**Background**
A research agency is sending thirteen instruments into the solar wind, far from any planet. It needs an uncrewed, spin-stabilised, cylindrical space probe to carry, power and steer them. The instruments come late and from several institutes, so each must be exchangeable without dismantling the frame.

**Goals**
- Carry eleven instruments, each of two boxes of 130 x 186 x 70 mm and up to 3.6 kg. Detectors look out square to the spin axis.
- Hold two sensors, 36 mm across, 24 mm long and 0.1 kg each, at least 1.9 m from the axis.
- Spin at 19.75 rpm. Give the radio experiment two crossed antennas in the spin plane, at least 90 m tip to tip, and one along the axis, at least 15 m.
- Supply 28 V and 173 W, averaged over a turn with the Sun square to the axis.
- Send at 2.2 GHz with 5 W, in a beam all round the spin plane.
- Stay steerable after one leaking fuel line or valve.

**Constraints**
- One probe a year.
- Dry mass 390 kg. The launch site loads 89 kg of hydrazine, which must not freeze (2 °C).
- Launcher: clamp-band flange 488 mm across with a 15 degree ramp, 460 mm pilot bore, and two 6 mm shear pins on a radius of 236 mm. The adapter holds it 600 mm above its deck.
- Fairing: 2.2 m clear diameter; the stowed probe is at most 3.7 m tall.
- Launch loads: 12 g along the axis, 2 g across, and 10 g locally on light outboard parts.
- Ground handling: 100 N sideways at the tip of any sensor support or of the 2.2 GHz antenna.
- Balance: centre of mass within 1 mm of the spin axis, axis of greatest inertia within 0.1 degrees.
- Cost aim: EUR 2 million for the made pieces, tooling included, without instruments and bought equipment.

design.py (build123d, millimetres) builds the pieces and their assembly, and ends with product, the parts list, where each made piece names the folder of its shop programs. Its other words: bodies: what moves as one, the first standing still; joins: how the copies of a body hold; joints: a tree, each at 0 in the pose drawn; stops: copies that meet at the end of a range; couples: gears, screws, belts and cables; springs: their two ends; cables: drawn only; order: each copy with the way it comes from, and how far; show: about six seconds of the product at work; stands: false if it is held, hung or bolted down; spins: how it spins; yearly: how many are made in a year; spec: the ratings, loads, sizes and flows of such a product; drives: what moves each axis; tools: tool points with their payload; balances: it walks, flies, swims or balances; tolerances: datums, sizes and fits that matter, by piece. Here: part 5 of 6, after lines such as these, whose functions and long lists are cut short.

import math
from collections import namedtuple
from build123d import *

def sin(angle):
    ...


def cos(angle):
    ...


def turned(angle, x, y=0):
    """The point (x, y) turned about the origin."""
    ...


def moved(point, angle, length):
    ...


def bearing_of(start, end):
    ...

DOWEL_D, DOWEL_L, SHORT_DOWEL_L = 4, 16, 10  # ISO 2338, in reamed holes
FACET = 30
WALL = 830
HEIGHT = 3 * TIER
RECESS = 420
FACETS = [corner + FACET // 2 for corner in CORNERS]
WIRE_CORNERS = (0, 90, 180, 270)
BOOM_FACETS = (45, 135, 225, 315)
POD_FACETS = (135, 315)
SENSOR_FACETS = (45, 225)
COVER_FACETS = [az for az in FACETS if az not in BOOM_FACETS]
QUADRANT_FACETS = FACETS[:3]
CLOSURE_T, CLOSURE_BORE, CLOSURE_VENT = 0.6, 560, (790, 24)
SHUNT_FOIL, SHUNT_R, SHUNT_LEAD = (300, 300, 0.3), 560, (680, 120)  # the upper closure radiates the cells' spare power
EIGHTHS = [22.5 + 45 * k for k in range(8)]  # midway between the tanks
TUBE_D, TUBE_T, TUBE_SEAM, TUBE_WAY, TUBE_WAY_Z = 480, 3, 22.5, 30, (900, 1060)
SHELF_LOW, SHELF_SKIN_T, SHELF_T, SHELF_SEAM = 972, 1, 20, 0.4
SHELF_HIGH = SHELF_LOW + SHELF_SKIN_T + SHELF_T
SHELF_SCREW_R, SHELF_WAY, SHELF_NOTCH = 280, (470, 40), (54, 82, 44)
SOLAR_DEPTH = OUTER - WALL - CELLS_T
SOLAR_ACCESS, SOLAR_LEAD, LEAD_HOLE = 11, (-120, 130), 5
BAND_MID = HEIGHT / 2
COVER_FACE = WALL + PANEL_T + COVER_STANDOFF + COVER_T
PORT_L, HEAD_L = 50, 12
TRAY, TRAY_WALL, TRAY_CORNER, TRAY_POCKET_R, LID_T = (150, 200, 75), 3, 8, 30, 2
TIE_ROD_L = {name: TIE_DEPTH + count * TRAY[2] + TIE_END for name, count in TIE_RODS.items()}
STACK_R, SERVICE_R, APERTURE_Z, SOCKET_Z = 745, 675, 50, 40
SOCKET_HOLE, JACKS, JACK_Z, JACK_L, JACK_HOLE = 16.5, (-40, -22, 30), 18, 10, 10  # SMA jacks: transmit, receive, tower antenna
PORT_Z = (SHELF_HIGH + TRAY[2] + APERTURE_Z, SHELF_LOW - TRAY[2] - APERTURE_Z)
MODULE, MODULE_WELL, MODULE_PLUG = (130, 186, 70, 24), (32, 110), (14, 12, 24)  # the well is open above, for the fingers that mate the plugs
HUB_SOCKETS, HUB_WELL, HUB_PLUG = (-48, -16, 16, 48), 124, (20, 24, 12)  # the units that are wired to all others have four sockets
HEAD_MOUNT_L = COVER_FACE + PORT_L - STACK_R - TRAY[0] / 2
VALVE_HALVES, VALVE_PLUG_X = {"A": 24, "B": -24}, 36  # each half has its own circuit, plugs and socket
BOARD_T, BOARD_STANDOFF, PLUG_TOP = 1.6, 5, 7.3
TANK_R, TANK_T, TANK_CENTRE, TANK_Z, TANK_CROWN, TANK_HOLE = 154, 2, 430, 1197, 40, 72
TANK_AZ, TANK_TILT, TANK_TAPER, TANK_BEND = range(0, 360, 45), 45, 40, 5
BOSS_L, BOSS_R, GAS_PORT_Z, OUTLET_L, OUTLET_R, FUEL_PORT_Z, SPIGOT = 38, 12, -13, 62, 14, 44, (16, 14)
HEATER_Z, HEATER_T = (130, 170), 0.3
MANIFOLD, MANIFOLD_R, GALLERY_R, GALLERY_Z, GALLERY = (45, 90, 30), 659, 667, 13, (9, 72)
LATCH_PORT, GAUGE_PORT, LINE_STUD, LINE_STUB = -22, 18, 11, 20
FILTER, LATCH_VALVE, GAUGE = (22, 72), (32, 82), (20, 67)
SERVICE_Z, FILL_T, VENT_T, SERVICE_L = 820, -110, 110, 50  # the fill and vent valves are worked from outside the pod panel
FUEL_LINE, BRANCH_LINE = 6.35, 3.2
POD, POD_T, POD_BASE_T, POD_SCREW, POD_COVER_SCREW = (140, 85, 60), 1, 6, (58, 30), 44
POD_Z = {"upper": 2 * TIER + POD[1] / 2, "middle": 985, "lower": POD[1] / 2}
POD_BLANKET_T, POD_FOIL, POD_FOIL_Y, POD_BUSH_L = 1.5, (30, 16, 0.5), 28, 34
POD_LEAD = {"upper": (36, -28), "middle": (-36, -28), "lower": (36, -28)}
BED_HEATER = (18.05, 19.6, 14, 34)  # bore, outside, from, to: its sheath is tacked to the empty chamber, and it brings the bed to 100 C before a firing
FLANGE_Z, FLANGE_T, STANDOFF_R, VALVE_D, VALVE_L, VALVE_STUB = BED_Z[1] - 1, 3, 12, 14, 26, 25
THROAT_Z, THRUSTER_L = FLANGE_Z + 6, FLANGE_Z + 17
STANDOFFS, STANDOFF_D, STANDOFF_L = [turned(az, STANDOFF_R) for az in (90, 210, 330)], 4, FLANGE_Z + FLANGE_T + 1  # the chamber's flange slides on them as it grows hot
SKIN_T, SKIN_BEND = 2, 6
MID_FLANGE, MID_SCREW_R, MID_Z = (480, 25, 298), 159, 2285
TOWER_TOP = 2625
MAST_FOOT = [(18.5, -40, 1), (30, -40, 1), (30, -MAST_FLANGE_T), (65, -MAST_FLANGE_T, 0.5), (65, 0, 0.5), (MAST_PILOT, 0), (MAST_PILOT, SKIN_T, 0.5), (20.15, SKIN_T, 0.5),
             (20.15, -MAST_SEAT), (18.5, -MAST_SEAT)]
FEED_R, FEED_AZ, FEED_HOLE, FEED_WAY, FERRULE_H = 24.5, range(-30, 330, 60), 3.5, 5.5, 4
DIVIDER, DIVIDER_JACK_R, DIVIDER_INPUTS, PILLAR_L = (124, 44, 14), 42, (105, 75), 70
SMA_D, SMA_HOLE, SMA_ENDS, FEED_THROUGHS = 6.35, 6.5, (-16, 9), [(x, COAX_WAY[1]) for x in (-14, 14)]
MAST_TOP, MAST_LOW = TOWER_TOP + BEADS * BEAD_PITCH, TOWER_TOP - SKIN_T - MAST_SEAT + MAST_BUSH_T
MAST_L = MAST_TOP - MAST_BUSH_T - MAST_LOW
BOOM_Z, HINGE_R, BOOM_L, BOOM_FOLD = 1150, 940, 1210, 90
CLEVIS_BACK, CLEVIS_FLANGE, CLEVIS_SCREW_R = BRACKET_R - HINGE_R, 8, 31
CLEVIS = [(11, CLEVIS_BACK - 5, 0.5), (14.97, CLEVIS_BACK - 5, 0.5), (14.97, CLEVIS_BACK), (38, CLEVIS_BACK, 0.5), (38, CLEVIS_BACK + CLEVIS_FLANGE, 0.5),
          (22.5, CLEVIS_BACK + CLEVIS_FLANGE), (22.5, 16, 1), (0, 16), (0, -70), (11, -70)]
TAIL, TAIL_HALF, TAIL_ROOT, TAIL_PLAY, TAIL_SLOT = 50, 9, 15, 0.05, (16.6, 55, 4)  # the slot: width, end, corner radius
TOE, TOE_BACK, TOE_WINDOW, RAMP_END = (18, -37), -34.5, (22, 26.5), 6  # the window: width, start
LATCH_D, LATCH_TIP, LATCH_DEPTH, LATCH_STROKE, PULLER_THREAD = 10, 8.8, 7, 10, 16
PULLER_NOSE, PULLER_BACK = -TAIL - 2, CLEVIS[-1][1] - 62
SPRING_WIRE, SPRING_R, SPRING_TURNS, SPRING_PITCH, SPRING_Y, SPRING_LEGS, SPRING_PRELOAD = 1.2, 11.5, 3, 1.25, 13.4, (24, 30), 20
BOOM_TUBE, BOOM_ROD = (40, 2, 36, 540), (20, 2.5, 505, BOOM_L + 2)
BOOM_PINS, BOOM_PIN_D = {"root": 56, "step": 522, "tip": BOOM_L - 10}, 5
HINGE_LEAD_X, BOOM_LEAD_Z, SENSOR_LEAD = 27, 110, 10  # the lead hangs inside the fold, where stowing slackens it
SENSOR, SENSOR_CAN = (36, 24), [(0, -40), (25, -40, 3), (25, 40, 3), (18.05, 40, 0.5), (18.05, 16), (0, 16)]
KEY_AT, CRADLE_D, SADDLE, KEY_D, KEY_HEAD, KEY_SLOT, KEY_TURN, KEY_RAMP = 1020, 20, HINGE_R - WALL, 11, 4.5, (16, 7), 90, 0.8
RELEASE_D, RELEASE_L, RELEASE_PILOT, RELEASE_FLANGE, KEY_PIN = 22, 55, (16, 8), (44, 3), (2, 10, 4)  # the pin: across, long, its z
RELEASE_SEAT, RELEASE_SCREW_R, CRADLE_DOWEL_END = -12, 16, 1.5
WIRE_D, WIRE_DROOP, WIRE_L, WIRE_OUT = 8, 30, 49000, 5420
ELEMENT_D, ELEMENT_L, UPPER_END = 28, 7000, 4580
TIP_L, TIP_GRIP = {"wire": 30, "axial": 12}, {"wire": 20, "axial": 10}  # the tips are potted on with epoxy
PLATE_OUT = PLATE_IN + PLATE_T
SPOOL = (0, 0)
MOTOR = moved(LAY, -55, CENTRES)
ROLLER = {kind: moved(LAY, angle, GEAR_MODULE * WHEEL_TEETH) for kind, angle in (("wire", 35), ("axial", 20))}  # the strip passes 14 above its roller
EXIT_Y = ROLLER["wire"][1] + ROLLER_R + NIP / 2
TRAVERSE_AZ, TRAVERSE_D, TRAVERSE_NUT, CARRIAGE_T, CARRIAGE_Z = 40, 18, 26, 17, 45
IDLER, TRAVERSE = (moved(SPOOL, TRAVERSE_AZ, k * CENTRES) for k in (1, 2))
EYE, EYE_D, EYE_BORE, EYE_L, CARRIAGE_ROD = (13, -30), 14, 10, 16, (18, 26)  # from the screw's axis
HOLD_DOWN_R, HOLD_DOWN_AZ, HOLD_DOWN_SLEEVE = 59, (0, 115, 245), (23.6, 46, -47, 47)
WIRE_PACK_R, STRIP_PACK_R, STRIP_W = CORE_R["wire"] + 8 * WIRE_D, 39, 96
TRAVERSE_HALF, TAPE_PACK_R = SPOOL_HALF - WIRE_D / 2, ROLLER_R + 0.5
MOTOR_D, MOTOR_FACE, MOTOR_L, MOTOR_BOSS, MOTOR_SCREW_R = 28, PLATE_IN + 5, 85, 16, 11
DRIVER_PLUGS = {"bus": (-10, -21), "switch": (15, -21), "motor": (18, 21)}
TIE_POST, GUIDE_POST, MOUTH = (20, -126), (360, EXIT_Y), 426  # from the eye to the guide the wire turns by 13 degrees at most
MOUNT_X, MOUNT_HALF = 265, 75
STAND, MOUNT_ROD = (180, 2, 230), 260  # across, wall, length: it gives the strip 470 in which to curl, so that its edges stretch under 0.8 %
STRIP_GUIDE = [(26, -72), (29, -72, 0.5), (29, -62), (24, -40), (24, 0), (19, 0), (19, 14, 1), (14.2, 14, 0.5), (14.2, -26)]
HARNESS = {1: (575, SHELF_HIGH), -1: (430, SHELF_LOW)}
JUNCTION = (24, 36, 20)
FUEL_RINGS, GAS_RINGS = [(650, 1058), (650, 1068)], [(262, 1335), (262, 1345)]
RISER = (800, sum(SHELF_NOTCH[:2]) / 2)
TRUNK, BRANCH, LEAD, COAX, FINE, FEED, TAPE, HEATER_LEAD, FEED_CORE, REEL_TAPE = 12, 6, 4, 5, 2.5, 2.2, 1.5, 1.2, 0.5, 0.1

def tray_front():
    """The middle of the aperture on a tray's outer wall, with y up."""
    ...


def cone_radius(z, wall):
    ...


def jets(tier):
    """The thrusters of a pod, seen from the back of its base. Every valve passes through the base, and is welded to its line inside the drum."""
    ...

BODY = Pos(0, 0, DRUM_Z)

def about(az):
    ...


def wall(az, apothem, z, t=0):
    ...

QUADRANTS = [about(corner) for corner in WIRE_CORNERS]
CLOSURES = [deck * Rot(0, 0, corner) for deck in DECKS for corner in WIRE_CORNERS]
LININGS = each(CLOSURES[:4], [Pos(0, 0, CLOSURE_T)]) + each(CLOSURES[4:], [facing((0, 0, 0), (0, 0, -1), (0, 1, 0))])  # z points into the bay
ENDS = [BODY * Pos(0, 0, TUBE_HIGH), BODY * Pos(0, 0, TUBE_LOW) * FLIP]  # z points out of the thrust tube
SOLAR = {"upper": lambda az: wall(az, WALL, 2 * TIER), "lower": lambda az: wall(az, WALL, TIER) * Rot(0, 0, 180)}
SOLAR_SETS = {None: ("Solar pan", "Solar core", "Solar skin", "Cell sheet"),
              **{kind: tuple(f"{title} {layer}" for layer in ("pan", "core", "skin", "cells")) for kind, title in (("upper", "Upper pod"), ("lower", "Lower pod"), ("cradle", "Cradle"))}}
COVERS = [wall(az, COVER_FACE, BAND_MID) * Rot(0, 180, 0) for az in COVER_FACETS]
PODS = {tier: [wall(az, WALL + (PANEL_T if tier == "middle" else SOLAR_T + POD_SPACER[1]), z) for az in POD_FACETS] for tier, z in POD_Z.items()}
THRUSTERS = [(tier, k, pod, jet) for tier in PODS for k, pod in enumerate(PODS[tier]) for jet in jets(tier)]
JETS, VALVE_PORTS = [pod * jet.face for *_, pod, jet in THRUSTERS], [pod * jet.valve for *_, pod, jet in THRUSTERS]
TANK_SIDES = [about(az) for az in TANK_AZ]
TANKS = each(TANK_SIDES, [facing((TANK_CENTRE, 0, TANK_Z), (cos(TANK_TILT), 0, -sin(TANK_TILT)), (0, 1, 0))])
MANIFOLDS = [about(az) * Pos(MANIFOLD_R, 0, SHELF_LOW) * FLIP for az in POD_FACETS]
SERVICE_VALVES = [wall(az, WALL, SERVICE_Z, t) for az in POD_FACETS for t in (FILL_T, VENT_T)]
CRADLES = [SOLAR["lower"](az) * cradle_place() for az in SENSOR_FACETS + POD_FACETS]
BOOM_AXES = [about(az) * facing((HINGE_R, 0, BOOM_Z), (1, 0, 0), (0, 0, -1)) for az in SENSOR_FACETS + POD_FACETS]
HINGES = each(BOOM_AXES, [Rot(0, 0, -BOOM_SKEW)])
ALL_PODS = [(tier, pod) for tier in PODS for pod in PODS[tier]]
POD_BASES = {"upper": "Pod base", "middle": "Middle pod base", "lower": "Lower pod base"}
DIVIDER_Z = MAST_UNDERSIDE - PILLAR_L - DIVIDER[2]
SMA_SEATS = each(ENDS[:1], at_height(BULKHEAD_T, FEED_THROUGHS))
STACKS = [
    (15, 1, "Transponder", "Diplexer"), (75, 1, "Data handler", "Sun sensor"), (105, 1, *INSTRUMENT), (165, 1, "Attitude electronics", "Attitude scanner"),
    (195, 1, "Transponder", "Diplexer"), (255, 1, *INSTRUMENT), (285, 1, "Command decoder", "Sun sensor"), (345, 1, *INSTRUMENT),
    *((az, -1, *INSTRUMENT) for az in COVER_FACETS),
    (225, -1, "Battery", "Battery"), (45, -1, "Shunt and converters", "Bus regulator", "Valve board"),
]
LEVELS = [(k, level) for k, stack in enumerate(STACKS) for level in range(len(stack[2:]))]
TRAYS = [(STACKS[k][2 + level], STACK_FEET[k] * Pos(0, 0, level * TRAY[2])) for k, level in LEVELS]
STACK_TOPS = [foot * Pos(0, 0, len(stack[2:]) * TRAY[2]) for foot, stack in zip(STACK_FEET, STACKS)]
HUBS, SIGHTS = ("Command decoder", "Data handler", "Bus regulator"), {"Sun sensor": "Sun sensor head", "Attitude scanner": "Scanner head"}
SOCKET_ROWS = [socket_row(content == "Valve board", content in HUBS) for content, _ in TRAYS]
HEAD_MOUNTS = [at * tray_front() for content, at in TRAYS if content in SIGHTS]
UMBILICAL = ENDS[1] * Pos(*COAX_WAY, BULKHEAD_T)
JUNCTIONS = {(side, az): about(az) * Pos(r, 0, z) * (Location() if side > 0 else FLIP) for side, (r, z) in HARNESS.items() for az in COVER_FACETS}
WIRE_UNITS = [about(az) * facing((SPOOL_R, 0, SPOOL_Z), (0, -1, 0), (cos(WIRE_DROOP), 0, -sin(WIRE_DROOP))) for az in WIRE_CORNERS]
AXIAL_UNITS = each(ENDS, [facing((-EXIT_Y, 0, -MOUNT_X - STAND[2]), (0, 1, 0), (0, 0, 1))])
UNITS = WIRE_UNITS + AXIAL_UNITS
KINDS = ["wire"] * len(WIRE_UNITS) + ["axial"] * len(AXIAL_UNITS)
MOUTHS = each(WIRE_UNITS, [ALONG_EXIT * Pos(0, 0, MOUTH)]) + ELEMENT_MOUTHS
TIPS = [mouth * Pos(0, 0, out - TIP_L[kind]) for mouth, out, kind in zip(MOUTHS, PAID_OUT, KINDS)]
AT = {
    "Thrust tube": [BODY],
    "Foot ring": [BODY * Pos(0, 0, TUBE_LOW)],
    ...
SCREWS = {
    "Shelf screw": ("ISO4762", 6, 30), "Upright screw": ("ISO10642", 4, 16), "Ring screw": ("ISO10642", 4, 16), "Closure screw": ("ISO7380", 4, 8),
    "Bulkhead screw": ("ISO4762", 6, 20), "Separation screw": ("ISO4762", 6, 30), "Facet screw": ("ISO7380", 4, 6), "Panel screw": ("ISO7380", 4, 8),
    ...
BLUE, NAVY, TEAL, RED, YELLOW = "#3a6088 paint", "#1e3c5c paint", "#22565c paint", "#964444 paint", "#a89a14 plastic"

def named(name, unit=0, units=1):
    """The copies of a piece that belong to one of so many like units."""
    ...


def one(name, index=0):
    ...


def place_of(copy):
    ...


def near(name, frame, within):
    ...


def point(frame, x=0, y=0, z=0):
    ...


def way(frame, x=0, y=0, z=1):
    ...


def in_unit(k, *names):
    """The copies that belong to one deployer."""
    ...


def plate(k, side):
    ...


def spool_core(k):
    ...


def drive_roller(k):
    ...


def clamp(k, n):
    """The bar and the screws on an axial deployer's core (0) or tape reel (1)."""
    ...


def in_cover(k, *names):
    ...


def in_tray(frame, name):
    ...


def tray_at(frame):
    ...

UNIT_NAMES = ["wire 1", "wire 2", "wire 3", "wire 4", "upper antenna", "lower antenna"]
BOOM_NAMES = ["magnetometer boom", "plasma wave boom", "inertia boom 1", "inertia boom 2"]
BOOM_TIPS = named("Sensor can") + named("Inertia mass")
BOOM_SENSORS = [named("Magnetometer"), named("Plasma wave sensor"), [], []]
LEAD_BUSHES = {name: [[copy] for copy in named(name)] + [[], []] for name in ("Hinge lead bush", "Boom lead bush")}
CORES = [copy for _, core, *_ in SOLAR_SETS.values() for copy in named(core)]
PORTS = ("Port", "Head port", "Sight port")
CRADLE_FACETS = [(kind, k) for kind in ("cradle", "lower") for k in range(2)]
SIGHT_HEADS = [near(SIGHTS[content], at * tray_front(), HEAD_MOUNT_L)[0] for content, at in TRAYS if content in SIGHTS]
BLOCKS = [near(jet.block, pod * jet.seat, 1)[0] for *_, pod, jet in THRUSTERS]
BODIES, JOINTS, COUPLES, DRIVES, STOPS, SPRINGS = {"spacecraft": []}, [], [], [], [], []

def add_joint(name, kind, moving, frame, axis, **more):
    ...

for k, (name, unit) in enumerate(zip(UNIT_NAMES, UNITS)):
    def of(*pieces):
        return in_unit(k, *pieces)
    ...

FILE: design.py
for k, (name, hinge) in enumerate(zip(BOOM_NAMES, HINGES)):
    moving = [copy for piece in ("Knuckle", "Hinge pin", "Pin set screw", "Damper rotor", "Boom tube", "Reducer", "Boom rod", "Tube pin", "Tip pin") for copy in named(piece, k, len(HINGES))]
    add_joint(f"{name} latch", "slide", [one("Latch pin", k)], hinge * Pos(0, 0, CLEVIS[-1][1]), (0, 0, -1), range=[0, LATCH_STROKE])
    add_joint(name, "hinge", [*moving, BOOM_TIPS[k], *BOOM_SENSORS[k], *LEAD_BUSHES["Boom lead bush"][k]], hinge, (0, 1, 0), range=[0, BOOM_FOLD],
              after={f"{name} latch": LATCH_STROKE}, holds_by=[one("Latch pin", k), one("Knuckle", k)])
    # The spin and the spring swing a boom out against its damper, and its toe lifts the pin; the puller frees it for stowing
    STOPS += [{"joint": name, "at": 0, "between": [one("Knuckle", k), one("Clevis", k)]}, {"joint": name, "at": BOOM_FOLD, "between": [one("Boom rod", k), one("Saddle pad", k)]}]
    add_joint(f"{name} key", "hinge", [one(piece, k) for piece in ("Cradle key", "Release shaft", "Key pin")], CRADLES[k], (0, 0, 1), range=[0, KEY_TURN])
    DRIVES.append({"joint": f"{name} key", "by": [one("Release actuator", k), one("Release shaft", k)], "rated": 1.5, "peak": 1.5, "speed": KEY_TURN / 60})
    DRIVES.append({"joint": f"{name} latch", "by": [one("Pin puller", k), one("Latch pin", k)], "rated": 450, "peak": 450, "speed": round(LATCH_STROKE / 60, 2)})
    SPRINGS.append({"copy": one("Hinge spring", k), "from": ["spacecraft", point(hinge, -SPRING_R, SPRING_Y, -SPRING_LEGS[0])],
                    "to": [name, point(hinge, -SPRING_R, SPRING_Y - SPRING_TURNS * SPRING_PITCH, SPRING_LEGS[1])]})


# ---------------------------------------------------------------- antennas, harness and fuel lines

def run(d, finish, *spots):
    """A cable through spots (frame, x, y, z) or (body, frame, x, y, z); it leaves each toward the mean of its two stretches."""
    spots = [spot if isinstance(spot[0], str) else ("spacecraft", *spot) for spot in spots]
    points = [Vector(*point(*spot[1:])) for spot in spots]
    legs = [(b - a).normalized() for a, b in zip(points, points[1:])]
    ways = [(a + b).normalized() for a, b in zip(legs[:1] + legs, legs + legs[-1:])]
    return {"d": d, "finish": finish, "through": [[spot[0], list(p), list(w)] for spot, p, w in zip(spots, points, ways)]}


def antenna(k):
    unit, name, kind, out = UNITS[k], UNIT_NAMES[k], KINDS[k], way(MOUTHS[k])
    line = [["spacecraft", point(MOUTHS[k]), out], [name, point(TIPS[k], 0, 0, TIP_GRIP[kind]), out]]
    if kind == "wire":
        (x, y), carriage, pack = (TRAVERSE[0] + EYE[0], TRAVERSE[1] + EYE[1]), f"{name} carriage", WIRE_PACK_R - WIRE_D / 2
        tangent = bearing_of(SPOOL, (x, y)) + math.degrees(math.acos(pack / math.hypot(x, y)))
        slant = way(unit, GUIDE_POST[0] - x, 0, -CARRIAGE_Z)
        laid = [[f"{name} reel", point(unit, *turned(tangent, pack), CARRIAGE_Z), way(unit, *turned(tangent - 90, 1), 0)], [carriage, point(unit, x, y, CARRIAGE_Z), way(unit, 4, -1, -0.3)],
                [carriage, point(unit, ROLLER[kind][0], EXIT_Y, CARRIAGE_Z * (GUIDE_POST[0] - ROLLER[kind][0]) / (GUIDE_POST[0] - x)), slant], ["spacecraft", point(unit, *GUIDE_POST), out]]
        return {"d": WIRE_D, "finish": NAVY, "through": [*laid, *line]}
    formed = [["spacecraft", point(unit, x, EXIT_Y), out] for x in (MOUNT_X / 2, MOUNT_X + STAND[2] + STRIP_GUIDE[0][1])]
    return {"d": ELEMENT_D, "finish": NAVY, "through": [[f"{name} reel", point(unit, 0, STRIP_PACK_R + ELEMENT_D / 2), out], *formed, *line]}


WHITE, BLACK, TUBING = "white plastic", "black rubber", "titanium"  # every joint of the lines is welded


def reel_tape(unit):
    """It lies under the strip, and draws it off the reel."""
    return run(REEL_TAPE, WHITE, (unit, 4, STRIP_PACK_R - 0.2), (unit, ROLLER["axial"][0] + 2, ROLLER["axial"][1] + TAPE_PACK_R))


def polar(az, r, z, t=0):
    return about(az), r, t, z


def hoop(d, finish, r, z):
    return {"d": d, "finish": finish, "through": [["spacecraft", point(*polar(az, r, z)), way(about(az), 0, 1, 0)] for az in range(0, 361, FACET)]}


def junction(side, az, x=0, y=0, rise=18):
    """The last stretch of a branch, into the nearest junction block above or below the shelf."""
    block = JUNCTIONS[side, min(COVER_FACETS, key=lambda other: abs((other - az + 180) % 360 - 180))]
    return (block, x, y, JUNCTION[2] + rise), (block, x, y, JUNCTION[2])


def trunk(side, start, end):
    """The ring harness from one junction block to the next."""
    (r, z), half = HARNESS[side], JUNCTION[1] / 2
    z += side * JUNCTION[2] / 2
    arc = [polar(az, r - 28, z) for az in range(start + 10, start + (end - start) % 360, 10)]
    return run(TRUNK, WHITE, polar(start, r, z, half), polar(start, r, z, half + 12), *arc, polar(end, r, z, -half - 12), polar(end, r, z, -half))


def trunk_link(az):
    """From the upper ring harness through the shelf, and in half a turn to the lower one."""
    block = junction(-1, az, 0, -11)[1]
    start, end = (Vector(*point(*spot)) for spot in (shelf_way(az)[1], block))
    radius = math.dist(tuple(start)[:2], tuple(end)[:2]) / 2
    turn = [(Location(), *tuple(start + (end - start) * (1 - cos(angle)) / 2)[:2], end.Z - 15 - radius * sin(angle)) for angle in range(0, 181, 45)]
    return run(TRUNK, WHITE, *junction(1, az, 0, 11)[::-1], polar(az - 4, 535, SHELF_HIGH + 72), polar(az - 1, 482, SHELF_HIGH + 52), *shelf_way(az), *turn, block)


def shelf_way(az):
    """Down through the shelf."""
    return polar(az, SHELF_WAY[0], SHELF_HIGH + 14), polar(az, SHELF_WAY[0], SHELF_LOW - 14)


def tube_way(az, z, t=0):
    """Into the thrust tube."""
    return polar(az, TUBE_D / 2 + 40, z, t), polar(az, TUBE_D / 2 - 30, z, t)


def plug(board, at):
    return (board, *at, PLUG_TOP), (board, *at, PLUG_TOP + 14)


def socket(at, level, y=0):
    """A branch leaves the first tray of a stack in a loop away from the shelf, and the others toward it."""
    return [(at, -TRAY[0] / 2 - x, y, SOCKET_Z + (-z if level else z)) for x, z in ((22, 0), (34, 3), (58, 24))]


def jack(at, n):
    """Straight out from a unit's SMA jack, through the tray's wall."""
    return [(at, x, JACKS[n], JACK_Z) for x in (MODULE_WELL[0] - MODULE[0] / 2 - JACK_L, -TRAY[0] / 2 + 8, -TRAY[0] / 2 - 10)]


def sight_lead(at):
    """From a unit to its head, with a coil of slack in the mount, so that the head is plugged in before it is seated."""
    mount, end = at * tray_front(), HEAD_MOUNT_L - HEAD_L
    coil = [(mount, *turned(90 * n, 3), 6 * n + 6) for n in range(9)]
    return run(FINE, WHITE, (mount, 0, 0, (MODULE[0] - TRAY[0]) / 2), (mount, 0, 0, -3), *coil, (mount, 0, 0, end - 4), (mount, 0, 0, end))


def omni_lead(az, at):
    """From a diplexer to the antenna in its port, with a loop of slack behind the cover, so that it is plugged in before the cover goes on."""
    port, back = wall(az, COVER_FACE, PORT_Z[0]), STACK_R + TRAY[0] / 2 - COVER_FACE
    loop = [(port, *moved((0, -40), angle, 45), back + 12 + angle / 90) for angle in range(45, -226, -45)]
    return run(FINE, BLACK, (at, MODULE[0] / 2 + 2, 0, APERTURE_Z), (port, 0, 0, back - 2), (port, 5, 0, back + 9), *loop, (port, -10, 0, -15), (port, -2, 0, -3), (port, 0, 0, PORT_L - HEAD_L))


def tray_leads(k):
    """The branch to a tray's socket, and inside, the leads from there to its unit or board."""
    (stack, level), (content, at) = LEVELS[k], TRAYS[k]
    az, side = STACKS[stack][:2]
    home, pins = junction(side, az - 5, -8 * level, 0, 34), 8 - TRAY[0] / 2
    if content == "Valve board":
        return [lead for y in VALVE_HALVES.values() for lead in (
            run(BRANCH, WHITE, *socket(at, level, y), *junction(side, az - y / 5, 8, 0, 34)),
            *(run(LEAD, WHITE, *plug(AT[content][0], (x, y)), (at, x - 15, y + x / 12, SOCKET_Z + 2), (at, pins, y + x / 12, SOCKET_Z)) for x in (-VALVE_PLUG_X, VALVE_PLUG_X)))]
    if content in HUBS:
        x, top = MODULE_WELL[0] - MODULE[0] / 2 - HUB_PLUG[0] / 2, TRAY_WALL + HUB_PLUG[2]
        return [lead for y in HUB_SOCKETS for lead in (
            run(BRANCH, WHITE, *socket(at, level, y), *junction(side, az + side * y / 5, 0, y / 4, 34)),
            {"d": BRANCH, "finish": WHITE, "through": [["spacecraft", point(at, pins, y, SOCKET_Z), way(at, 1, 0, 0)], ["spacecraft", point(at, x, y, top), way(at, 0, 0, -1)]]})]
    cores = [(FINE, "red plastic", -3), (FINE, "black plastic", 3)] if content == "Battery" else [(BRANCH, WHITE, 0)]
    x, y = (MODULE_WELL[0] - MODULE[0]) / 2, MODULE_WELL[1] / 2 - MODULE_PLUG[1]
    leads = [run(BRANCH, WHITE, *socket(at, level), *home)]
    for d, finish, up in cores:
        bend = [(pins, 0, (1, 0, 0)), (x, x - pins, (0, 1, 0)), (x, y, (0, 1, 0))]
        leads.append({"d": d, "finish": finish, "through": [["spacecraft", point(at, u, v, SOCKET_Z + up), way(at, *heading)] for u, v, heading in bend]})
    if content == "Diplexer":
        radio = TRAYS[k - 1][1]
        leads += [run(COAX, BLACK, *jack(radio, n), *((radio, -TRAY[0] / 2 - 36, JACKS[n], JACK_Z + z) for z in (20, TRAY[2] - 20)), *jack(at, n)[::-1]) for n in range(2)]
        leads.append(omni_lead(az, at))
    return leads + [sight_lead(at)] * (content in SIGHTS)


def tower_coax(k):
    """From a diplexer through the thrust tube to its feed-through."""
    az = EIGHTHS[1 + 4 * k]
    to_tube = [polar(az - 46, 610, 1050), *(polar(az - back, 528, SHELF_HIGH + 14) for back in (36, 22, 10)), polar(az - 2, 440, SHELF_HIGH + 26), polar(az, 360, 1050)]
    inside = [polar(80, 165, 1110), polar(90, 150, 1250)] if k == 0 else [polar(angle, 175, z) for angle, z in ((270, 1090), (315, 1140), (0, 1200), (45, 1280))]
    return run(COAX, BLACK, *jack(AT["Diplexer"][k], 2), *to_tube, *tube_way(az, TUBE_WAY_Z[1], 6), *inside, *((SMA_SEATS[k], 0, 0, SMA_ENDS[0] - z) for z in (90, 30, 0)))


def divider_lead(k):
    """It is plugged into the divider on the bench, hangs down through the lower cone, and is mated to its feed-through between the truss's tubes."""
    az = DIVIDER_INPUTS[k]
    return run(COAX, BLACK, *(polar(az, DIVIDER_JACK_R, z) for z in (DIVIDER_Z - JACK_L, DIVIDER_Z - 60, MID_Z + 40, MID_Z - 40)), polar(az, 70, HEIGHT),
               *((SMA_SEATS[k], 0, 0, SMA_ENDS[1] + z) for z in (130, 40, 0)))


def dipole_feed(k):
    """Semi-rigid cable from the divider up through the beads' webs. Its sheath is soldered in the ferrule of a pair's lower bead, and its core crosses the gap to the terminal
    in the upper one; each joint is made and inspected in its bead's open hollow, before the next bead goes on."""
    az, ferrule, terminal, top = FEED_AZ[k], AT["Sheath ferrule"][k], AT["Core terminal"][k], DIVIDER_Z + DIVIDER[2] + JACK_L
    foot = TOWER_TOP - SKIN_T + MAST_FOOT[0][1]
    spots = [polar(az, DIVIDER_JACK_R, top), polar(az, FEED_R, foot), (ferrule, 0, 0, FERRULE_H)]
    return [{"d": FEED, "finish": "copper", "through": [["spacecraft", point(*spot), [0, 0, 1]] for spot in spots]}, run(FEED_CORE, "silver", (ferrule, 0, 0, FERRULE_H), (terminal, 0, 0, FERRULE_H))]


def heater_lead(az, heater):
    return run(FINE, WHITE, (heater, cone_radius(HEATER_Z[1] - 5, TANK_T + HEATER_T), 0, HEATER_Z[1] - 5), polar(az + 10, 560, 1075), *junction(1, az + 10, -8, -6))


def shunt_lead(k):
    az, lining = BOOM_FACETS[k], LININGS[4 + k] * Rot(0, 0, QUADRANT_FACETS[1])
    return run(LEAD, WHITE, *((lining, *SHUNT_LEAD, z) for z in (SHUNT_FOIL[2], 20, 60)), polar(az - 22, 630, 1230), *junction(1, az - 22, 8, 6))


def solar_lead(tier, az):
    side, facet = 1 if tier == "upper" else -1, SOLAR[tier](az)
    home = az if az in COVER_FACETS else az + FACET
    inboard = polar(home, 610, 1230) if side > 0 else polar(home, 560, 720)
    return run(FINE, WHITE, *((facet, *SOLAR_LEAD, z) for z in (SOLAR_DEPTH, 0, -14)), inboard, *junction(side, home, -8, 5 * (az != home)))


def deployer_leads(k):
    unit, board, roller, back = UNITS[k], AT["Driver board"][k], ROLLER[KINDS[k]], -PLATE_OUT - 45
    if KINDS[k] == "wire":
        home = [(unit, -90, -40, back), *junction(-1, WIRE_CORNERS[k] + 12, 8, 12)]
    else:
        side = 1 if UNIT_NAMES[k] == "upper antenna" else -1
        az, z = EIGHTHS[3 + 2 * side], TUBE_WAY_Z[side > 0]
        home = [(unit, 10, -30, back - 35), *[polar(az, 170, z, -5)] * (side < 0), *tube_way(az, z, -5)[::-1], polar(az, 430 - 70 * (side < 0), z - 12 - 20 * (side > 0)), *junction(side, az, -8, -12, 40)]
    return [
        run(BRANCH, WHITE, *plug(board, DRIVER_PLUGS["bus"]), (unit, 20, -45, back - 6), *home),
        run(LEAD, WHITE, *plug(board, DRIVER_PLUGS["motor"]), (unit, 86, -112, -PLATE_OUT - 38), (unit, 106, -138, -PLATE_OUT - 18), (unit, 108, -140, 8 - PLATE_OUT), (unit, 100, -118, 24 - PLATE_OUT), (unit, *MOTOR, -36),
            (unit, *MOTOR, MOTOR_FACE - MOTOR_L)),
        run(LEAD, WHITE, *plug(board, DRIVER_PLUGS["switch"]), (unit, 105, -25, back - 12), (unit, *roller, back - 5), (unit, *roller, -PLATE_OUT - 34)),
        run(FINE, BLACK, (unit, *SPOOL, -PLATE_OUT - 26), (unit, *SPOOL, back + 5), *home),
    ]


def boom_leads(k):
    hinge, name, az = HINGES[k], BOOM_NAMES[k], (SENSOR_FACETS + POD_FACETS)[k]
    inboard = [(hinge, 50, 45, -225), polar(az + 18, 615, 1090), *junction(1, az + 5, 8, -12)]
    release = [(CRADLES[k], 0, 0, RELEASE_SEAT - RELEASE_L - back) for back in (0, 8)]
    leads = [run(LEAD, WHITE, (hinge, 0, 0, PULLER_BACK), (hinge, 0, 0, PULLER_BACK - 30), *inboard),
             run(LEAD, WHITE, *release, polar(az, 735, 160, -62), polar(az, 750, 250, -30), *riser(az, "lower", 13)[2:0:-1], polar(az, 765, 640, 20), polar(az + 8, 570, 710), *to_riser(az)[2::-1])]
    if BOOM_SENSORS[k]:
        inside = [(-SENSOR_CAN[-1][1], BOOM_L + SENSOR_LEAD), (-11.5, BOOM_L + SENSOR_LEAD - 0.5), (-5, BOOM_L + 2), *((-4.5, BOOM_PINS["tip"] - back) for back in (0, 20, 60)),
                  (-4.5, BOOM_ROD[2]), (-4.5, BOOM_LEAD_Z + 60), (0, BOOM_LEAD_Z + 12), (14, BOOM_LEAD_Z), (24, BOOM_LEAD_Z), (45, 70)]
        slack = [(48, -30), *((HINGE_LEAD_X, CLEVIS_BACK + z) for z in (40, 15, -14, -35))]
        leads.append(run(FINE, NAVY, *((name, BOOM_AXES[k] if z > BOOM_ROD[2] else hinge, x, 0, z) for x, z in inside), *((hinge, x, 0, z) for x, z in slack), *inboard))
    return leads


def to_thruster(n, d, finish, off, *source):
    """From the riser to a thruster's valve: the fuel line on its stub, or, off the axis, the lead on its back."""
    valve = AT["Thruster valve"][n]
    return run(d, finish, *source, *((valve, off, 0, VALVE_L + z) for z in (VALVE_STUB + 45, VALVE_STUB + 20, VALVE_STUB * (not off))))


def riser(az, tier, off=0):
    """The way from below the shelf to a pod: down through the closure's vent and past the cradle, or up through the shelf's notch."""
    if tier == "lower":
        return [polar(az, 775 + off, 760, 20), *(polar(az, CLOSURE_VENT[0] + off, z) for z in (RECESS + 60, RECESS - 60)), polar(az, 740 + off, POD_Z[tier] + 110, 50)]
    heights = sorted({POD_Z["middle"] - 70, max(POD_Z[tier] - 110, POD_Z["middle"] - 70)})
    return [polar(az, 770 - off, 850, RISER[1] + off), *(polar(az, RISER[0] - off, z, RISER[1] + off) for z in heights)]


def to_riser(az):
    """From a junction block under the shelf toward the risers."""
    return *junction(-1, az + 5, -8, -12)[::-1], polar(az + 18, 400, 870), polar(az + 8, 560, 790), polar(az, 690, 775, 70)


def pod_leads(k):
    """The heaters' leads leave a pod together, through its bush."""
    (tier, pod), az = ALL_PODS[k], POD_FACETS[k % len(POD_FACETS)]
    (x, y), top = POD_LEAD[tier], POD_BASE_T + 1
    side, mouth = math.copysign(1, x), [(pod, x, y, top + z) for z in (4, 0)]
    leads = [run(FINE, WHITE, *to_riser(az), *riser(az, tier, 6), *((pod, x, y, top - POD_BUSH_L - z) for z in (30, 10, 0)), mouth[1]),
             run(HEATER_LEAD, WHITE, *((pod, x + side * out, v, top + z) for out, v, z in ((8, POD_FOIL_Y - POD_FOIL[1] / 2, -0.5), (12, 10, 1), (12, y + 10, 4))), *mouth)]
    for jet in jets(tier):
        face, (slant, reach) = pod * jet.face, (45, 19) if jet.block == "Canted block" else (20, 21)
        between = min((slant, 180 - slant), key=lambda angle: math.dist(point(face, *turned(angle, reach)), point(*mouth[0])))
        out = [(face, *turned(between, r), z) for r, z in ((BED_HEATER[1] / 2, BED_HEATER[2]), (12, 7), (16, 3), (reach, 2.5))]
        u, v, _ = point(jet.face, *turned(between, reach))
        past_block = (x, v) if way(jet.face)[1] > 0.5 else (u, y)
        leads.append(run(HEATER_LEAD, "stainless steel", *out, *[(pod, *past_block, top + 2)] * (abs(u - x) > 8), *mouth))
    return leads


def half_system(k):
    """Four tanks feed one manifold through its filter, and through its latch valve the three pods of one side. The fill valve joins the line ahead of the filter."""
    az = POD_FACETS[k]
    (fuel_r, fuel_z), (gas_r, gas_z) = FUEL_RINGS[k], GAS_RINGS[k]
    lines = [hoop(FUEL_LINE, TUBING, fuel_r, fuel_z), hoop(BRANCH_LINE, TUBING, gas_r, gas_z)]
    for tank_az, outlet, boss in list(zip(TANK_AZ, AT["Tank outlet"], AT["Tank boss"]))[k::2]:
        lines += [run(FUEL_LINE, TUBING, *((outlet, OUTLET_R + x, 0, FUEL_PORT_Z) for x in (0, 25)), polar(tank_az + 8, fuel_r, fuel_z)),
                  run(BRANCH_LINE, TUBING, *((boss, BOSS_R + x, 0, GAS_PORT_Z) for x in (0, 25)), polar(tank_az + 16, gas_r, gas_z))]
    inlet, latch, gauge = (AT[name][k] for name in ("Fuel filter", "Latch valve", "Pressure transducer"))
    fill, vent = SERVICE_VALVES[2 * k:2 * k + 2]
    tee = (inlet, 0, 0, FILTER[1] + 30)
    lines += [run(FUEL_LINE, TUBING, polar(az - 20, fuel_r, fuel_z), polar(az - 22.5, 570, 1062), polar(az - 22.5, 490, 1045), *shelf_way(az - 22.5), polar(az - 21, 500, 915),
                  polar(az - 17, 620, 935), tee, (inlet, 0, 0, FILTER[1])),
              run(FUEL_LINE, TUBING, *((fill, 0, 0, -SERVICE_L - back) for back in (0, 30)), polar(az, GALLERY_R + 10, 880, -140), tee),
              run(BRANCH_LINE, TUBING, polar(az + 22.5, gas_r, gas_z), polar(az + 22.5, 275, 1130), polar(az + 22.5, 330, 1050), polar(az + 22.5, 450, 1030), *shelf_way(az + 22.5),
                  polar(az + 20, 500, 915), *((vent, 0, 0, -SERVICE_L - back) for back in (60, 0))),
              run(LEAD, WHITE, (latch, -11, 0, LATCH_VALVE[1] - LINE_STUB), (latch, -18, 0, 80), (latch, -70, 0, 75), polar(az + 20, 400, 890), *junction(-1, az + 5, 0, 12)),
              run(LEAD, WHITE, (gauge, 0, 0, GAUGE[1]), (gauge, -8, 0, GAUGE[1] + 20), (gauge, -70, 0, 80), polar(az - 20, 400, 890), *junction(-1, az - 5, 0, -12))]
    for tier in ("upper", "lower"):
        lines += [run(FUEL_LINE, TUBING, *((latch, 0, 0, LATCH_VALVE[1] + z) for z in (0, 60)), *riser(az, tier)), run(TAPE, "gold", *to_riser(az), *riser(az, tier, -4))]
    for n, (tier, side, *_) in enumerate(THRUSTERS):
        if side == k:
            lines += [to_thruster(n, BRANCH_LINE, TUBING, 0, riser(az, tier)[0 if tier == "middle" else -1]), to_thruster(n, FINE, WHITE, 5, *to_riser(az), *riser(az, tier, 6))]
    return lines


# Supply: 24 solar facets, 32 V 1.03 A each, 250 W in all from the lit side; each by its own twisted pair to a junction block, and so to the bus regulator; both batteries float on the bus.
# Rail 28 V, 6.2 A, fused for each branch: from the bus regulator through the two ring harnesses and their junction blocks to every tray's socket.
# Pins in use, of the 96 in four sockets. Bus regulator 80: 34 branches, 8 returns, array 6, batteries 8, shunt 8, armed rail 4, heaters 6, control 6.
#   Command decoder 48: reels 12, pullers and releases 8, valve board 8, bed heaters 6, serial lines 6, supply, stop and uplink 8. Data handler 48: analogue 36, serial lines 8, supply 4.
# Rail 28 V armed, 4 A: the bus regulator's arming relay feeds all drives and valves; a stop command opens it, and so does a link in the umbilical's plug,
#   which is the separation switch: it parts when the probe leaves the launcher. The umbilical also charges the batteries.
# Commands are 28 V, from the relays and the serial lines of the command decoder; each board divides and clamps them to 5 V.
# Each reel: gear motor 0.3 A (0.5 A peak) on a supply of fixed polarity with run and direction lines, and its brake 0.1 A, all from its driver board, motor lead; limit switches
#   in the two commands, length potentiometer on the board's 12 V rail, switch lead; the antenna's signal leaves by the slip ring and a coaxial lead to the radio experiment.
# Each boom: pin puller and cradle's release, 0.4 A each with a position switch, on relays of the command decoder, a lead each; boom sensors to their electronics,
#   sensor lead with a loop under the hinge.
# Twelve thruster valves 0.3 A, which shut without power, and two latch valves 0.4 A, which stay as last pulsed: the valve board's two separately fused halves, valve leads.
# Transducers: to the data handler. Detectors: their trays' sockets. Sun sensor and scanner heads: plugged leads from their electronics.
# Radio: two coaxial cables from each transponder to its diplexer, whose switch feeds an omni antenna or, by a feed-through, the tower's divider; from there one to each dipole,
#   trimmed so that all six are in phase.
# Heat, 2.2 A from the 28 V rail, each with its thermostat: 2 W on each tank, 5 W in each pod, 0.5 W on each thruster valve, and 10 W of tape under aluminised film along the fuel lines.
#   Bed heaters of 3 W, pod by pod for half an hour before a firing: relays of the command decoder, pod leads. Four shunt foils of 65 W: from the shunt driver.
CABLES = [
    *(antenna(k) for k in range(len(UNITS))),
    *(reel_tape(unit) for unit in AXIAL_UNITS),
    *(trunk(side, *ends) for side in HARNESS for ends in zip(COVER_FACETS, COVER_FACETS[1:] + COVER_FACETS[:1])),
    *(trunk_link(az) for az in EIGHTHS[::4]),
    *(lead for k in range(len(TRAYS)) for lead in tray_leads(k)),
    *(solar_lead(tier, az) for tier in SOLAR for az in FACETS),
    *(lead for k in range(len(UNITS)) for lead in deployer_leads(k)),
    *(lead for k in range(len(HINGES)) for lead in boom_leads(k)),
    *(line for k in range(len(MANIFOLDS)) for line in half_system(k)),
    *(heater_lead(az, heater) for az, heater in zip(TANK_AZ, TANKS)),
    *(shunt_lead(k) for k in range(len(BOOM_FACETS))),
    *(lead for k in range(len(ALL_PODS)) for lead in pod_leads(k)),
    *(lead(k) for k in range(len(SMA_SEATS)) for lead in (tower_coax, divider_lead)),
    *(lead for k in range(len(FEED_AZ)) for lead in dipole_feed(k)),
    run(BRANCH, WHITE, (UMBILICAL, 0, 0, -13), (UMBILICAL, 0, 0, -60), polar(EIGHTHS[5], 165, 820), *tube_way(EIGHTHS[5], TUBE_WAY_Z[0])[::-1],
        polar(EIGHTHS[5], 360, 888), *junction(-1, EIGHTHS[5], -8, -12)),
]


# ---------------------------------------------------------------- order of assembly

UP, DOWN = (0, 0, 1), (0, 0, -1)


def put(copies_, own=UP, travel=30, frame=None):
    """Steps for copies that come from a way in their own frame, or in the frame given; those that come from one side go in together."""
    sides = {}
    for copy in [copies_] if isinstance(copies_, str) else copies_:
        sides.setdefault(tuple(round(v, 6) + 0 for v in way(frame or place_of(copy), *own)), []).append(copy)
    return [{"put": together, "from": list(side), "travel": travel} for side, together in sides.items()]


def in_turn(copies_, own=UP, travel=30, frame=None):
    return [step for copy in copies_ for step in put(copy, own, travel, frame)]


def drive(copies_):
    """Screws go in along their axes."""
    return put(copies_, travel=SCREWS[copies_[0].rpartition("-")[0]][2] + 2)


def first(copy):
    return [{"put": [copy]}]


def built_aside(name, steps, frame, own=UP, travel=100):
    return [{"group": name, "steps": steps}, {"put": [f"@{name}"], "from": way(frame, *own), "travel": travel}]

def deployer_steps(k):
    unit, name, wire = UNITS[k], UNIT_NAMES[k], KINDS[k] == "wire"

    def of(*pieces):
        return in_unit(k, *pieces)

    def bearings(n):
        ball = {"put": [of("Bearing outer ring")[n], of("Bearing inner ring")[n]], "from": way(unit, 0, 0, 2 * n - 1), "travel": 8}
        return [ball, *put(of("Roller bush")[n::2], UP, 12)]

    def clamped(n):
        bar, bar_screws = clamp(k, n)
        return put(bar, (1, 0, 0), 10) + drive(bar_screws) if bar else []

    def wound(*pieces):
        return [{"put": [copy], "in_place": "wound"} for copy in of(*pieces)]

    post_screws, flanges, wheels, set_screws, pinions = of("Post screw"), of("Spool flange", "Strip flange"), of("Wheel"), of("Wheel set screw"), of("Lay pinion")
    half = len(post_screws) // 2
    spool = [*first(spool_core(k)), *clamped(0), *put(flanges[0], UP, 60, unit), *put(flanges[1], DOWN, 30, unit), *drive(of("Spool screw")), *wound("Wire winding", "Strip winding")]
    roller = [*first(*of("Roller shaft")), *put(drive_roller(k), DOWN, 140), {"put": of("Roller clutch", "Clutch hub"), "from": way(unit, *DOWN), "travel": 32}, *clamped(1), *wound("Tape winding")]
    if wire:
        guide = built_aside(f"{name} guide", [*first(one("Guide post", k)), *put(one("Wire guide", k), UP, 25)], unit, DOWN, 20)
        level_wind = [{"put": of("Traverse screw", "Traverse nut")}, *put(of("Carriage"), DOWN, 130), *put(of("Wire eye"), DOWN, 20)]
        laying = [*built_aside(f"{name} level wind", level_wind, unit, DOWN, 175), *put(of("Guide rod", "Backup axle"), DOWN, 140), *put(of("Backup roller"), DOWN, 140)]
    else:
        guide, laying = [], []
        for n, (az, core, sleeve) in enumerate(zip(HOLD_DOWN_AZ, of("Backup roller"), of("Hold-down sleeve"))):
            laying += built_aside(f"{name} hold-down {n + 1}", [*first(core), *put(sleeve, UP, 120)], unit, (*turned(az, 1), 0), 20)
        laying += put(of("Backup axle"), DOWN, 140)
    return [
        *first(plate(k, "gear")), *put(of("Lay axle"), DOWN, 45), *drive(of("Axle screw")), *bearings(0),
        *put(of("Post"), DOWN, 20), *guide, *drive(post_screws[:half]),
        {"put": of("Motor", "Motor shaft"), "from": way(unit, *DOWN), "travel": 30}, *drive(of("Motor screw")),
        *built_aside(f"{name} spool", spool, unit, DOWN, 175), *built_aside(f"{name} roller", roller, unit, DOWN, 165), *laying,
        *built_aside(f"{name} plain side", [*first(plate(k, "plain")), *bearings(1)], unit, DOWN, 20), *drive(post_screws[half:]),
        *put(of("Motor pinion"), UP, 20), *drive(of("Pinion set screw")), *put(wheels[1], UP, 20), *drive(set_screws[1:]),
        *built_aside(f"{name} lay shaft", [*first(pinions[0]), *put(wheels[0], DOWN, 20), *drive(set_screws[:1])], unit, UP, 35), *put(pinions[1:], UP, 35),
        *put(of("Lay clip"), (-1, 0, 0), 14), *put(of("Spool wheel"), DOWN, 20), *put(of("Spool pin"), UP, 28),
        *({"put": of(case, rotor), "from": way(unit, *DOWN), "travel": 16} for case, rotor in (("Slip ring", "Slip ring rotor"), ("Limit switch", "Limit switch shaft"))),
        *drive(of("Unit screw")), *put(of("Drag brake"), DOWN, 16), *put(of("Driver spacer")), *put(of("Driver board")), *drive(of("Driver screw")),
    ]


def thruster_steps(k):
    """Block and injector go through the brazing furnace alone. The chamber is then loaded, and its closing weld is the last heat that the catalyst comes near."""
    def of(piece):
        return named(piece, k, len(JETS))

    brazed = [{"group": f"brazed block {k + 1}", "steps": [*first(BLOCKS[k]), *put(of("Injector"), UP, 10)]}, *first(f"@brazed block {k + 1}")]
    chamber = [*first(*of("Chamber")), *put(of("Bed heater"), DOWN), *put(of("Bed plate")[1], DOWN, 35), *put(of("Catalyst bed"), DOWN, 35), *put(of("Bed plate")[0], DOWN)]
    return [*brazed, *built_aside(f"chamber {k + 1}", chamber, JETS[k], UP, 10), *put(of("Thruster standoff"), UP, STANDOFF_L + 8), *put(of("Heat shield"), UP, THRUSTER_L),
            *drive(of("Thruster screw")), *put(of("Valve seal"), UP, 5), *put(of("Thruster valve"), UP, 8)]


def pod_steps(tier, k):
    pod, number = PODS[tier][k], list(PODS).index(tier) * len(POD_FACETS) + k
    steps = [*first(one(POD_BASES[tier], k)), *put(one("Pod heater", number), UP, 10), *put(one("Pod bush", number), DOWN, 10)]
    for n, thruster in enumerate(THRUSTERS):
        if thruster[:2] == (tier, k):
            steps += built_aside(f"thruster {n + 1}", thruster_steps(n), pod, UP, 60) + drive(named("Block screw", n, len(JETS)))
    steps += put(one(f"{tier.title()} pod cover", k), DOWN, POD[2] + 20) + drive(named("Pod cover screw", number, len(ALL_PODS)))
    return built_aside(f"{tier} pod {k + 1}", [*steps, {"put": [one(f"{tier.title()} pod blanket", k)], "in_place": "tied"}], pod, UP, 50)


def pod_panel_steps(k):
    valves = [*put(named("Service valve", k, 2), DOWN, 22), *put(named("Service nut", k, 2), UP, 20)]
    return built_aside(f"pod panel {k + 1}", [*first(one("Pod panel", k)), *valves, *pod_steps("middle", k), *drive(named("Middle pod screw", k, 2))], PODS["middle"][k], UP, 130)


def cradle_steps(k):
    release = [{"put": [one("Release actuator", k), one("Release shaft", k)]}, *put(one("Cradle key", k), UP, 15), *put(one("Key pin", k), UP, 12)]
    cradle = [*first(one("Cradle", k)), *put(one("Cradle dowel", k), DOWN, DOWEL_L)]
    return [*built_aside(f"cradle {k + 1}", cradle, CRADLES[k], DOWN, SADDLE), *built_aside(f"release {k + 1}", release, CRADLES[k], DOWN, SADDLE + 15),
            *drive(named("Release screw", k, len(CRADLES))), *put(one("Saddle pad", k), UP, 20)]


def facet_steps(kind, k):
    pan, core, skin, cells = (one(name, k) for name in SOLAR_SETS[kind])
    number = CORES.index(core)
    steps = [*first(pan), *put(named("Rim insert", number, len(CORES))), *put(core), *put(skin), *put(cells), *put(one("Facet bush", number), UP, 24)]
    if kind in PODS:
        n = list(SOLAR).index(kind) * len(POD_FACETS) + k
        steps += [*put(named("Pod spacer", n, 4)), *pod_steps(kind, k), *drive(named("Pod screw", n, 4))]
    if (kind, k) in CRADLE_FACETS:
        steps += cradle_steps(CRADLE_FACETS.index((kind, k)))
    return built_aside(pan.lower(), steps, place_of(pan), UP, 80)


def tank_steps(k):
    dome = [*first(one("Tank dome", k)), *put(one("Tank boss", k), DOWN, 10)]
    steps = [*first(one("Tank cone", k)), *put(one("Tank outlet", k), UP, 10), *built_aside(f"dome {k + 1}", dome, TANKS[k], DOWN, 20), *put(one("Tank heater", k), UP, 140),
             *put(one("Tank bracket", k), UP, 20, TANKS[k]), *put(one("Tank pin", k), UP, 55), *put(one("Tank stay", k), DOWN, 20, TANKS[k]), *drive([one("Tank screw", k)])]
    return [*built_aside(f"tank {k + 1}", steps, TANK_SIDES[k], (1, 0, 0), 420), *drive(named("Stay screw", k, len(TANKS)))]


def closure_steps(k):
    """A lower closure is lifted near the axis, past the valves and the releases, and then slid out and up."""
    steps = [*first(one("Closure", k)), *put([one("Shunt foil", k - 4)] * (k >= 4), UP, 10), *put(one("Blanket", k), UP, 10)]
    group, place = built_aside(f"closure {k + 1}", steps, CLOSURES[k], UP, 20)
    x, y = turned(BOOM_FACETS[k % 4], -130)
    return [group, place if k >= 4 else {"put": place["put"], "path": [[0, 0, -45], [x, y, 0], [0, 0, -RECESS]]}]


def head_steps(at):
    k = next(n for n, mount in enumerate(HEAD_MOUNTS) if (mount.position - at.position).length < TRAY[0])
    return [*put(one("Head dowel", k), UP, SHORT_DOWEL_L), *put(one("Head mount", k), UP, 10), *drive(named("Head screw", k, len(HEAD_MOUNTS))), *put(SIGHT_HEADS[k], UP, 20)]


def stack_steps(k):
    steps = []
    for n, (content, at) in enumerate(TRAYS):
        if LEVELS[n][0] == k:
            board = [*put(named("Valve board spacer"), UP, 80), *put(named("Valve board"), UP, 80), *drive(named("Valve board screw"))]
            start = sum(map(len, SOCKET_ROWS[:n]))
            sockets, nuts = (named(name)[start:start + len(SOCKET_ROWS[n])] for name in ("Socket", "Socket nut"))
            inside = board if content == "Valve board" else put(near(content, at, 1), UP, 80)
            tray = [*first(tray_at(at)), *put(sockets, UP, 12), *put(nuts, UP, 8), *put(in_tray(at, "Jack bush"), UP, 6), *inside, *(head_steps(at) if content in SIGHTS else [])]
            steps += built_aside(f"tray {n + 1}", tray, at, UP, 30)
    rods = [step for name, length in TIE_ROD_L.items() for step in put(near(name, STACK_TOPS[k], TRAY[1] / 2 + 20), UP, length)]
    return [*steps, *put(one("Tray lid", k)), *rods, *put(named("Tie nut", k, len(STACKS)), UP, 10)]


def stacks_on(side):
    return [step for k, stack in enumerate(STACKS) if stack[1] == side for step in stack_steps(k)]


def boom_steps(k):
    def of(piece):
        return named(piece, k, len(HINGES))

    hinge, side = HINGES[k], (0, -1, 0)
    boom = [*first(*of("Knuckle")), *put(of("Boom tube"), UP, 45), *put(of("Reducer"), UP, 40), *put(of("Boom rod"), UP, 55),
            *put(BOOM_TIPS[k], UP, 40, hinge), *put(BOOM_SENSORS[k]), *put(LEAD_BUSHES["Boom lead bush"][k], UP, 6), *put(of("Tube pin") + of("Tip pin"), UP, 50),
            {"put": of("Hinge damper") + of("Damper rotor"), "from": way(hinge, *side), "travel": 10}]
    spring = [*first(*of("Hinge spring")), *put(of("Spring arbor"), UP, 10)]
    group, place = built_aside(BOOM_NAMES[k], boom, hinge)
    hooked = [list(Vector(way(hinge, *own)) * travel) for own, travel in ((UP, LATCH_DEPTH + 0.3), ((-1, 0, 0), TOE[0] - TAIL_HALF + 1), (UP, 70))]  # the toe is hooked into its window
    return [*built_aside(f"spring {k + 1}", spring, hinge, UP, 45), group, {"put": place["put"], "path": hooked}, *put(of("Hinge pin"), UP, 50), *drive(of("Pin set screw"))]


def root_steps(k):
    latch = {"put": [one("Pin puller", k), one("Latch pin", k)], "from": way(HINGES[k], *DOWN), "travel": 125}
    bracket = [*first(one("Boom bracket", k)), *put(named("Clevis dowel", k, len(HINGES)), UP, 10)]
    steps = [*first(one("Clevis", k)), *put(named("Hinge bush", k, len(HINGES)), UP, 10), latch, *put(LEAD_BUSHES["Hinge lead bush"][k], UP, 12),
             *built_aside(f"boom bracket {k + 1}", bracket, HINGES[k], DOWN, 15), *drive(named("Clevis screw", k, len(HINGES)))]
    return [*built_aside(f"boom root {k + 1}", steps, HINGES[k], UP, 80), *drive(named("Boom bracket screw", k, len(HINGES)))]


def end_steps(k):
    bulkhead = ("Upper bulkhead", "Lower bulkhead")[k]
    unit = len(WIRE_UNITS) + k
    steps = [*first(one(bulkhead)), *put(one("Strip guide", k), DOWN, 20), *put(named(("Feed-through", "Umbilical socket")[k]), UP, 18),
             *put(named(("Feed-through nut", "Umbilical nut")[k]), UP, 10),
             *put(one("Deployer stand", k), DOWN, 80), *built_aside(f"{UNIT_NAMES[unit]} deployer", deployer_steps(unit), ENDS[k], DOWN, 30),
             *put(named("Mount rod", k, 2), UP, MOUNT_ROD), *put(named("Mount nut", k, 2), UP, 10)]
    return built_aside(bulkhead.lower(), steps, ENDS[k], UP, 600)


def tower_steps():
    truss = [*first(one("Truss foot")), *in_turn(named("Truss brace"), UP, 20), *put(named("Truss leg"), UP, 20), *put(named("Truss head"))]
    lower = [*first(one("Lower cone")), *put(named("Clinch nut"), UP, 5)]
    ferrules = [one(name, k) for k in range(len(FEED_AZ)) for name in ("Sheath ferrule", "Core terminal")]
    beads = [step for k, ferrule in enumerate(ferrules) for step in put(one("Mast ring", k), UP, MAST_L)
             + built_aside(f"bead {k + 1}", [*first(one("Mast bead", k)), *put(ferrule, UP, 30)], BODY, UP, MAST_L)]
    tube = [*first(one("Mast tube")), *put(named("Mast bush"), UP, 20)]
    # The feeds are plugged into the divider and torqued in the open, and the beads are then threaded on over them
    mast = [*first(one("Mast foot")), *built_aside("mast tube", tube, BODY, UP, 50), *put(named("Divider pillar"), UP, 10), *put(named("Power divider"), DOWN, 20),
            *drive(named("Divider screw")), *beads]
    upper = [*first(one("Upper cone")), *put(named("Middle flange"), UP, 350), *put(named("Top flange"), UP, 50), *built_aside("mast", mast, BODY, DOWN, MAST_TOP - MID_Z + 10),
             *drive(named("Mast screw"))]
    return [*built_aside("truss", truss, BODY), *drive(named("Truss screw")), *built_aside("lower cone", lower, BODY), *put(named("Base flange"), UP, 400), *drive(named("Base screw")),
            *built_aside("upper cone", upper, BODY), *(step for screw in named("Cone screw") for step in drive([screw]))]


def cover_steps(k):
    cover = [*first(one("Band cover", k)), *put(in_cover(k, *PORTS), UP, 30), *put(named("Cover spacer", k, len(COVERS)), UP, 20), *put(in_cover(k, "Omni antenna"), UP, 20)]
    return [*put(one("Band panel", k), UP, 80, wall(COVER_FACETS[k], WALL, BAND_MID)), *built_aside(f"cover {k + 1}", cover, COVERS[k], DOWN, 90)]


def shelf_steps(k):
    steps = [*first(one("Shelf quadrant", k)), *put(one("Shelf skin", k), DOWN, 5), *put(named("Shelf bush", k, len(QUADRANTS)), UP, 25)]
    return built_aside(f"shelf {k + 1}", steps, QUADRANTS[k], (1, 1, 0), 80)
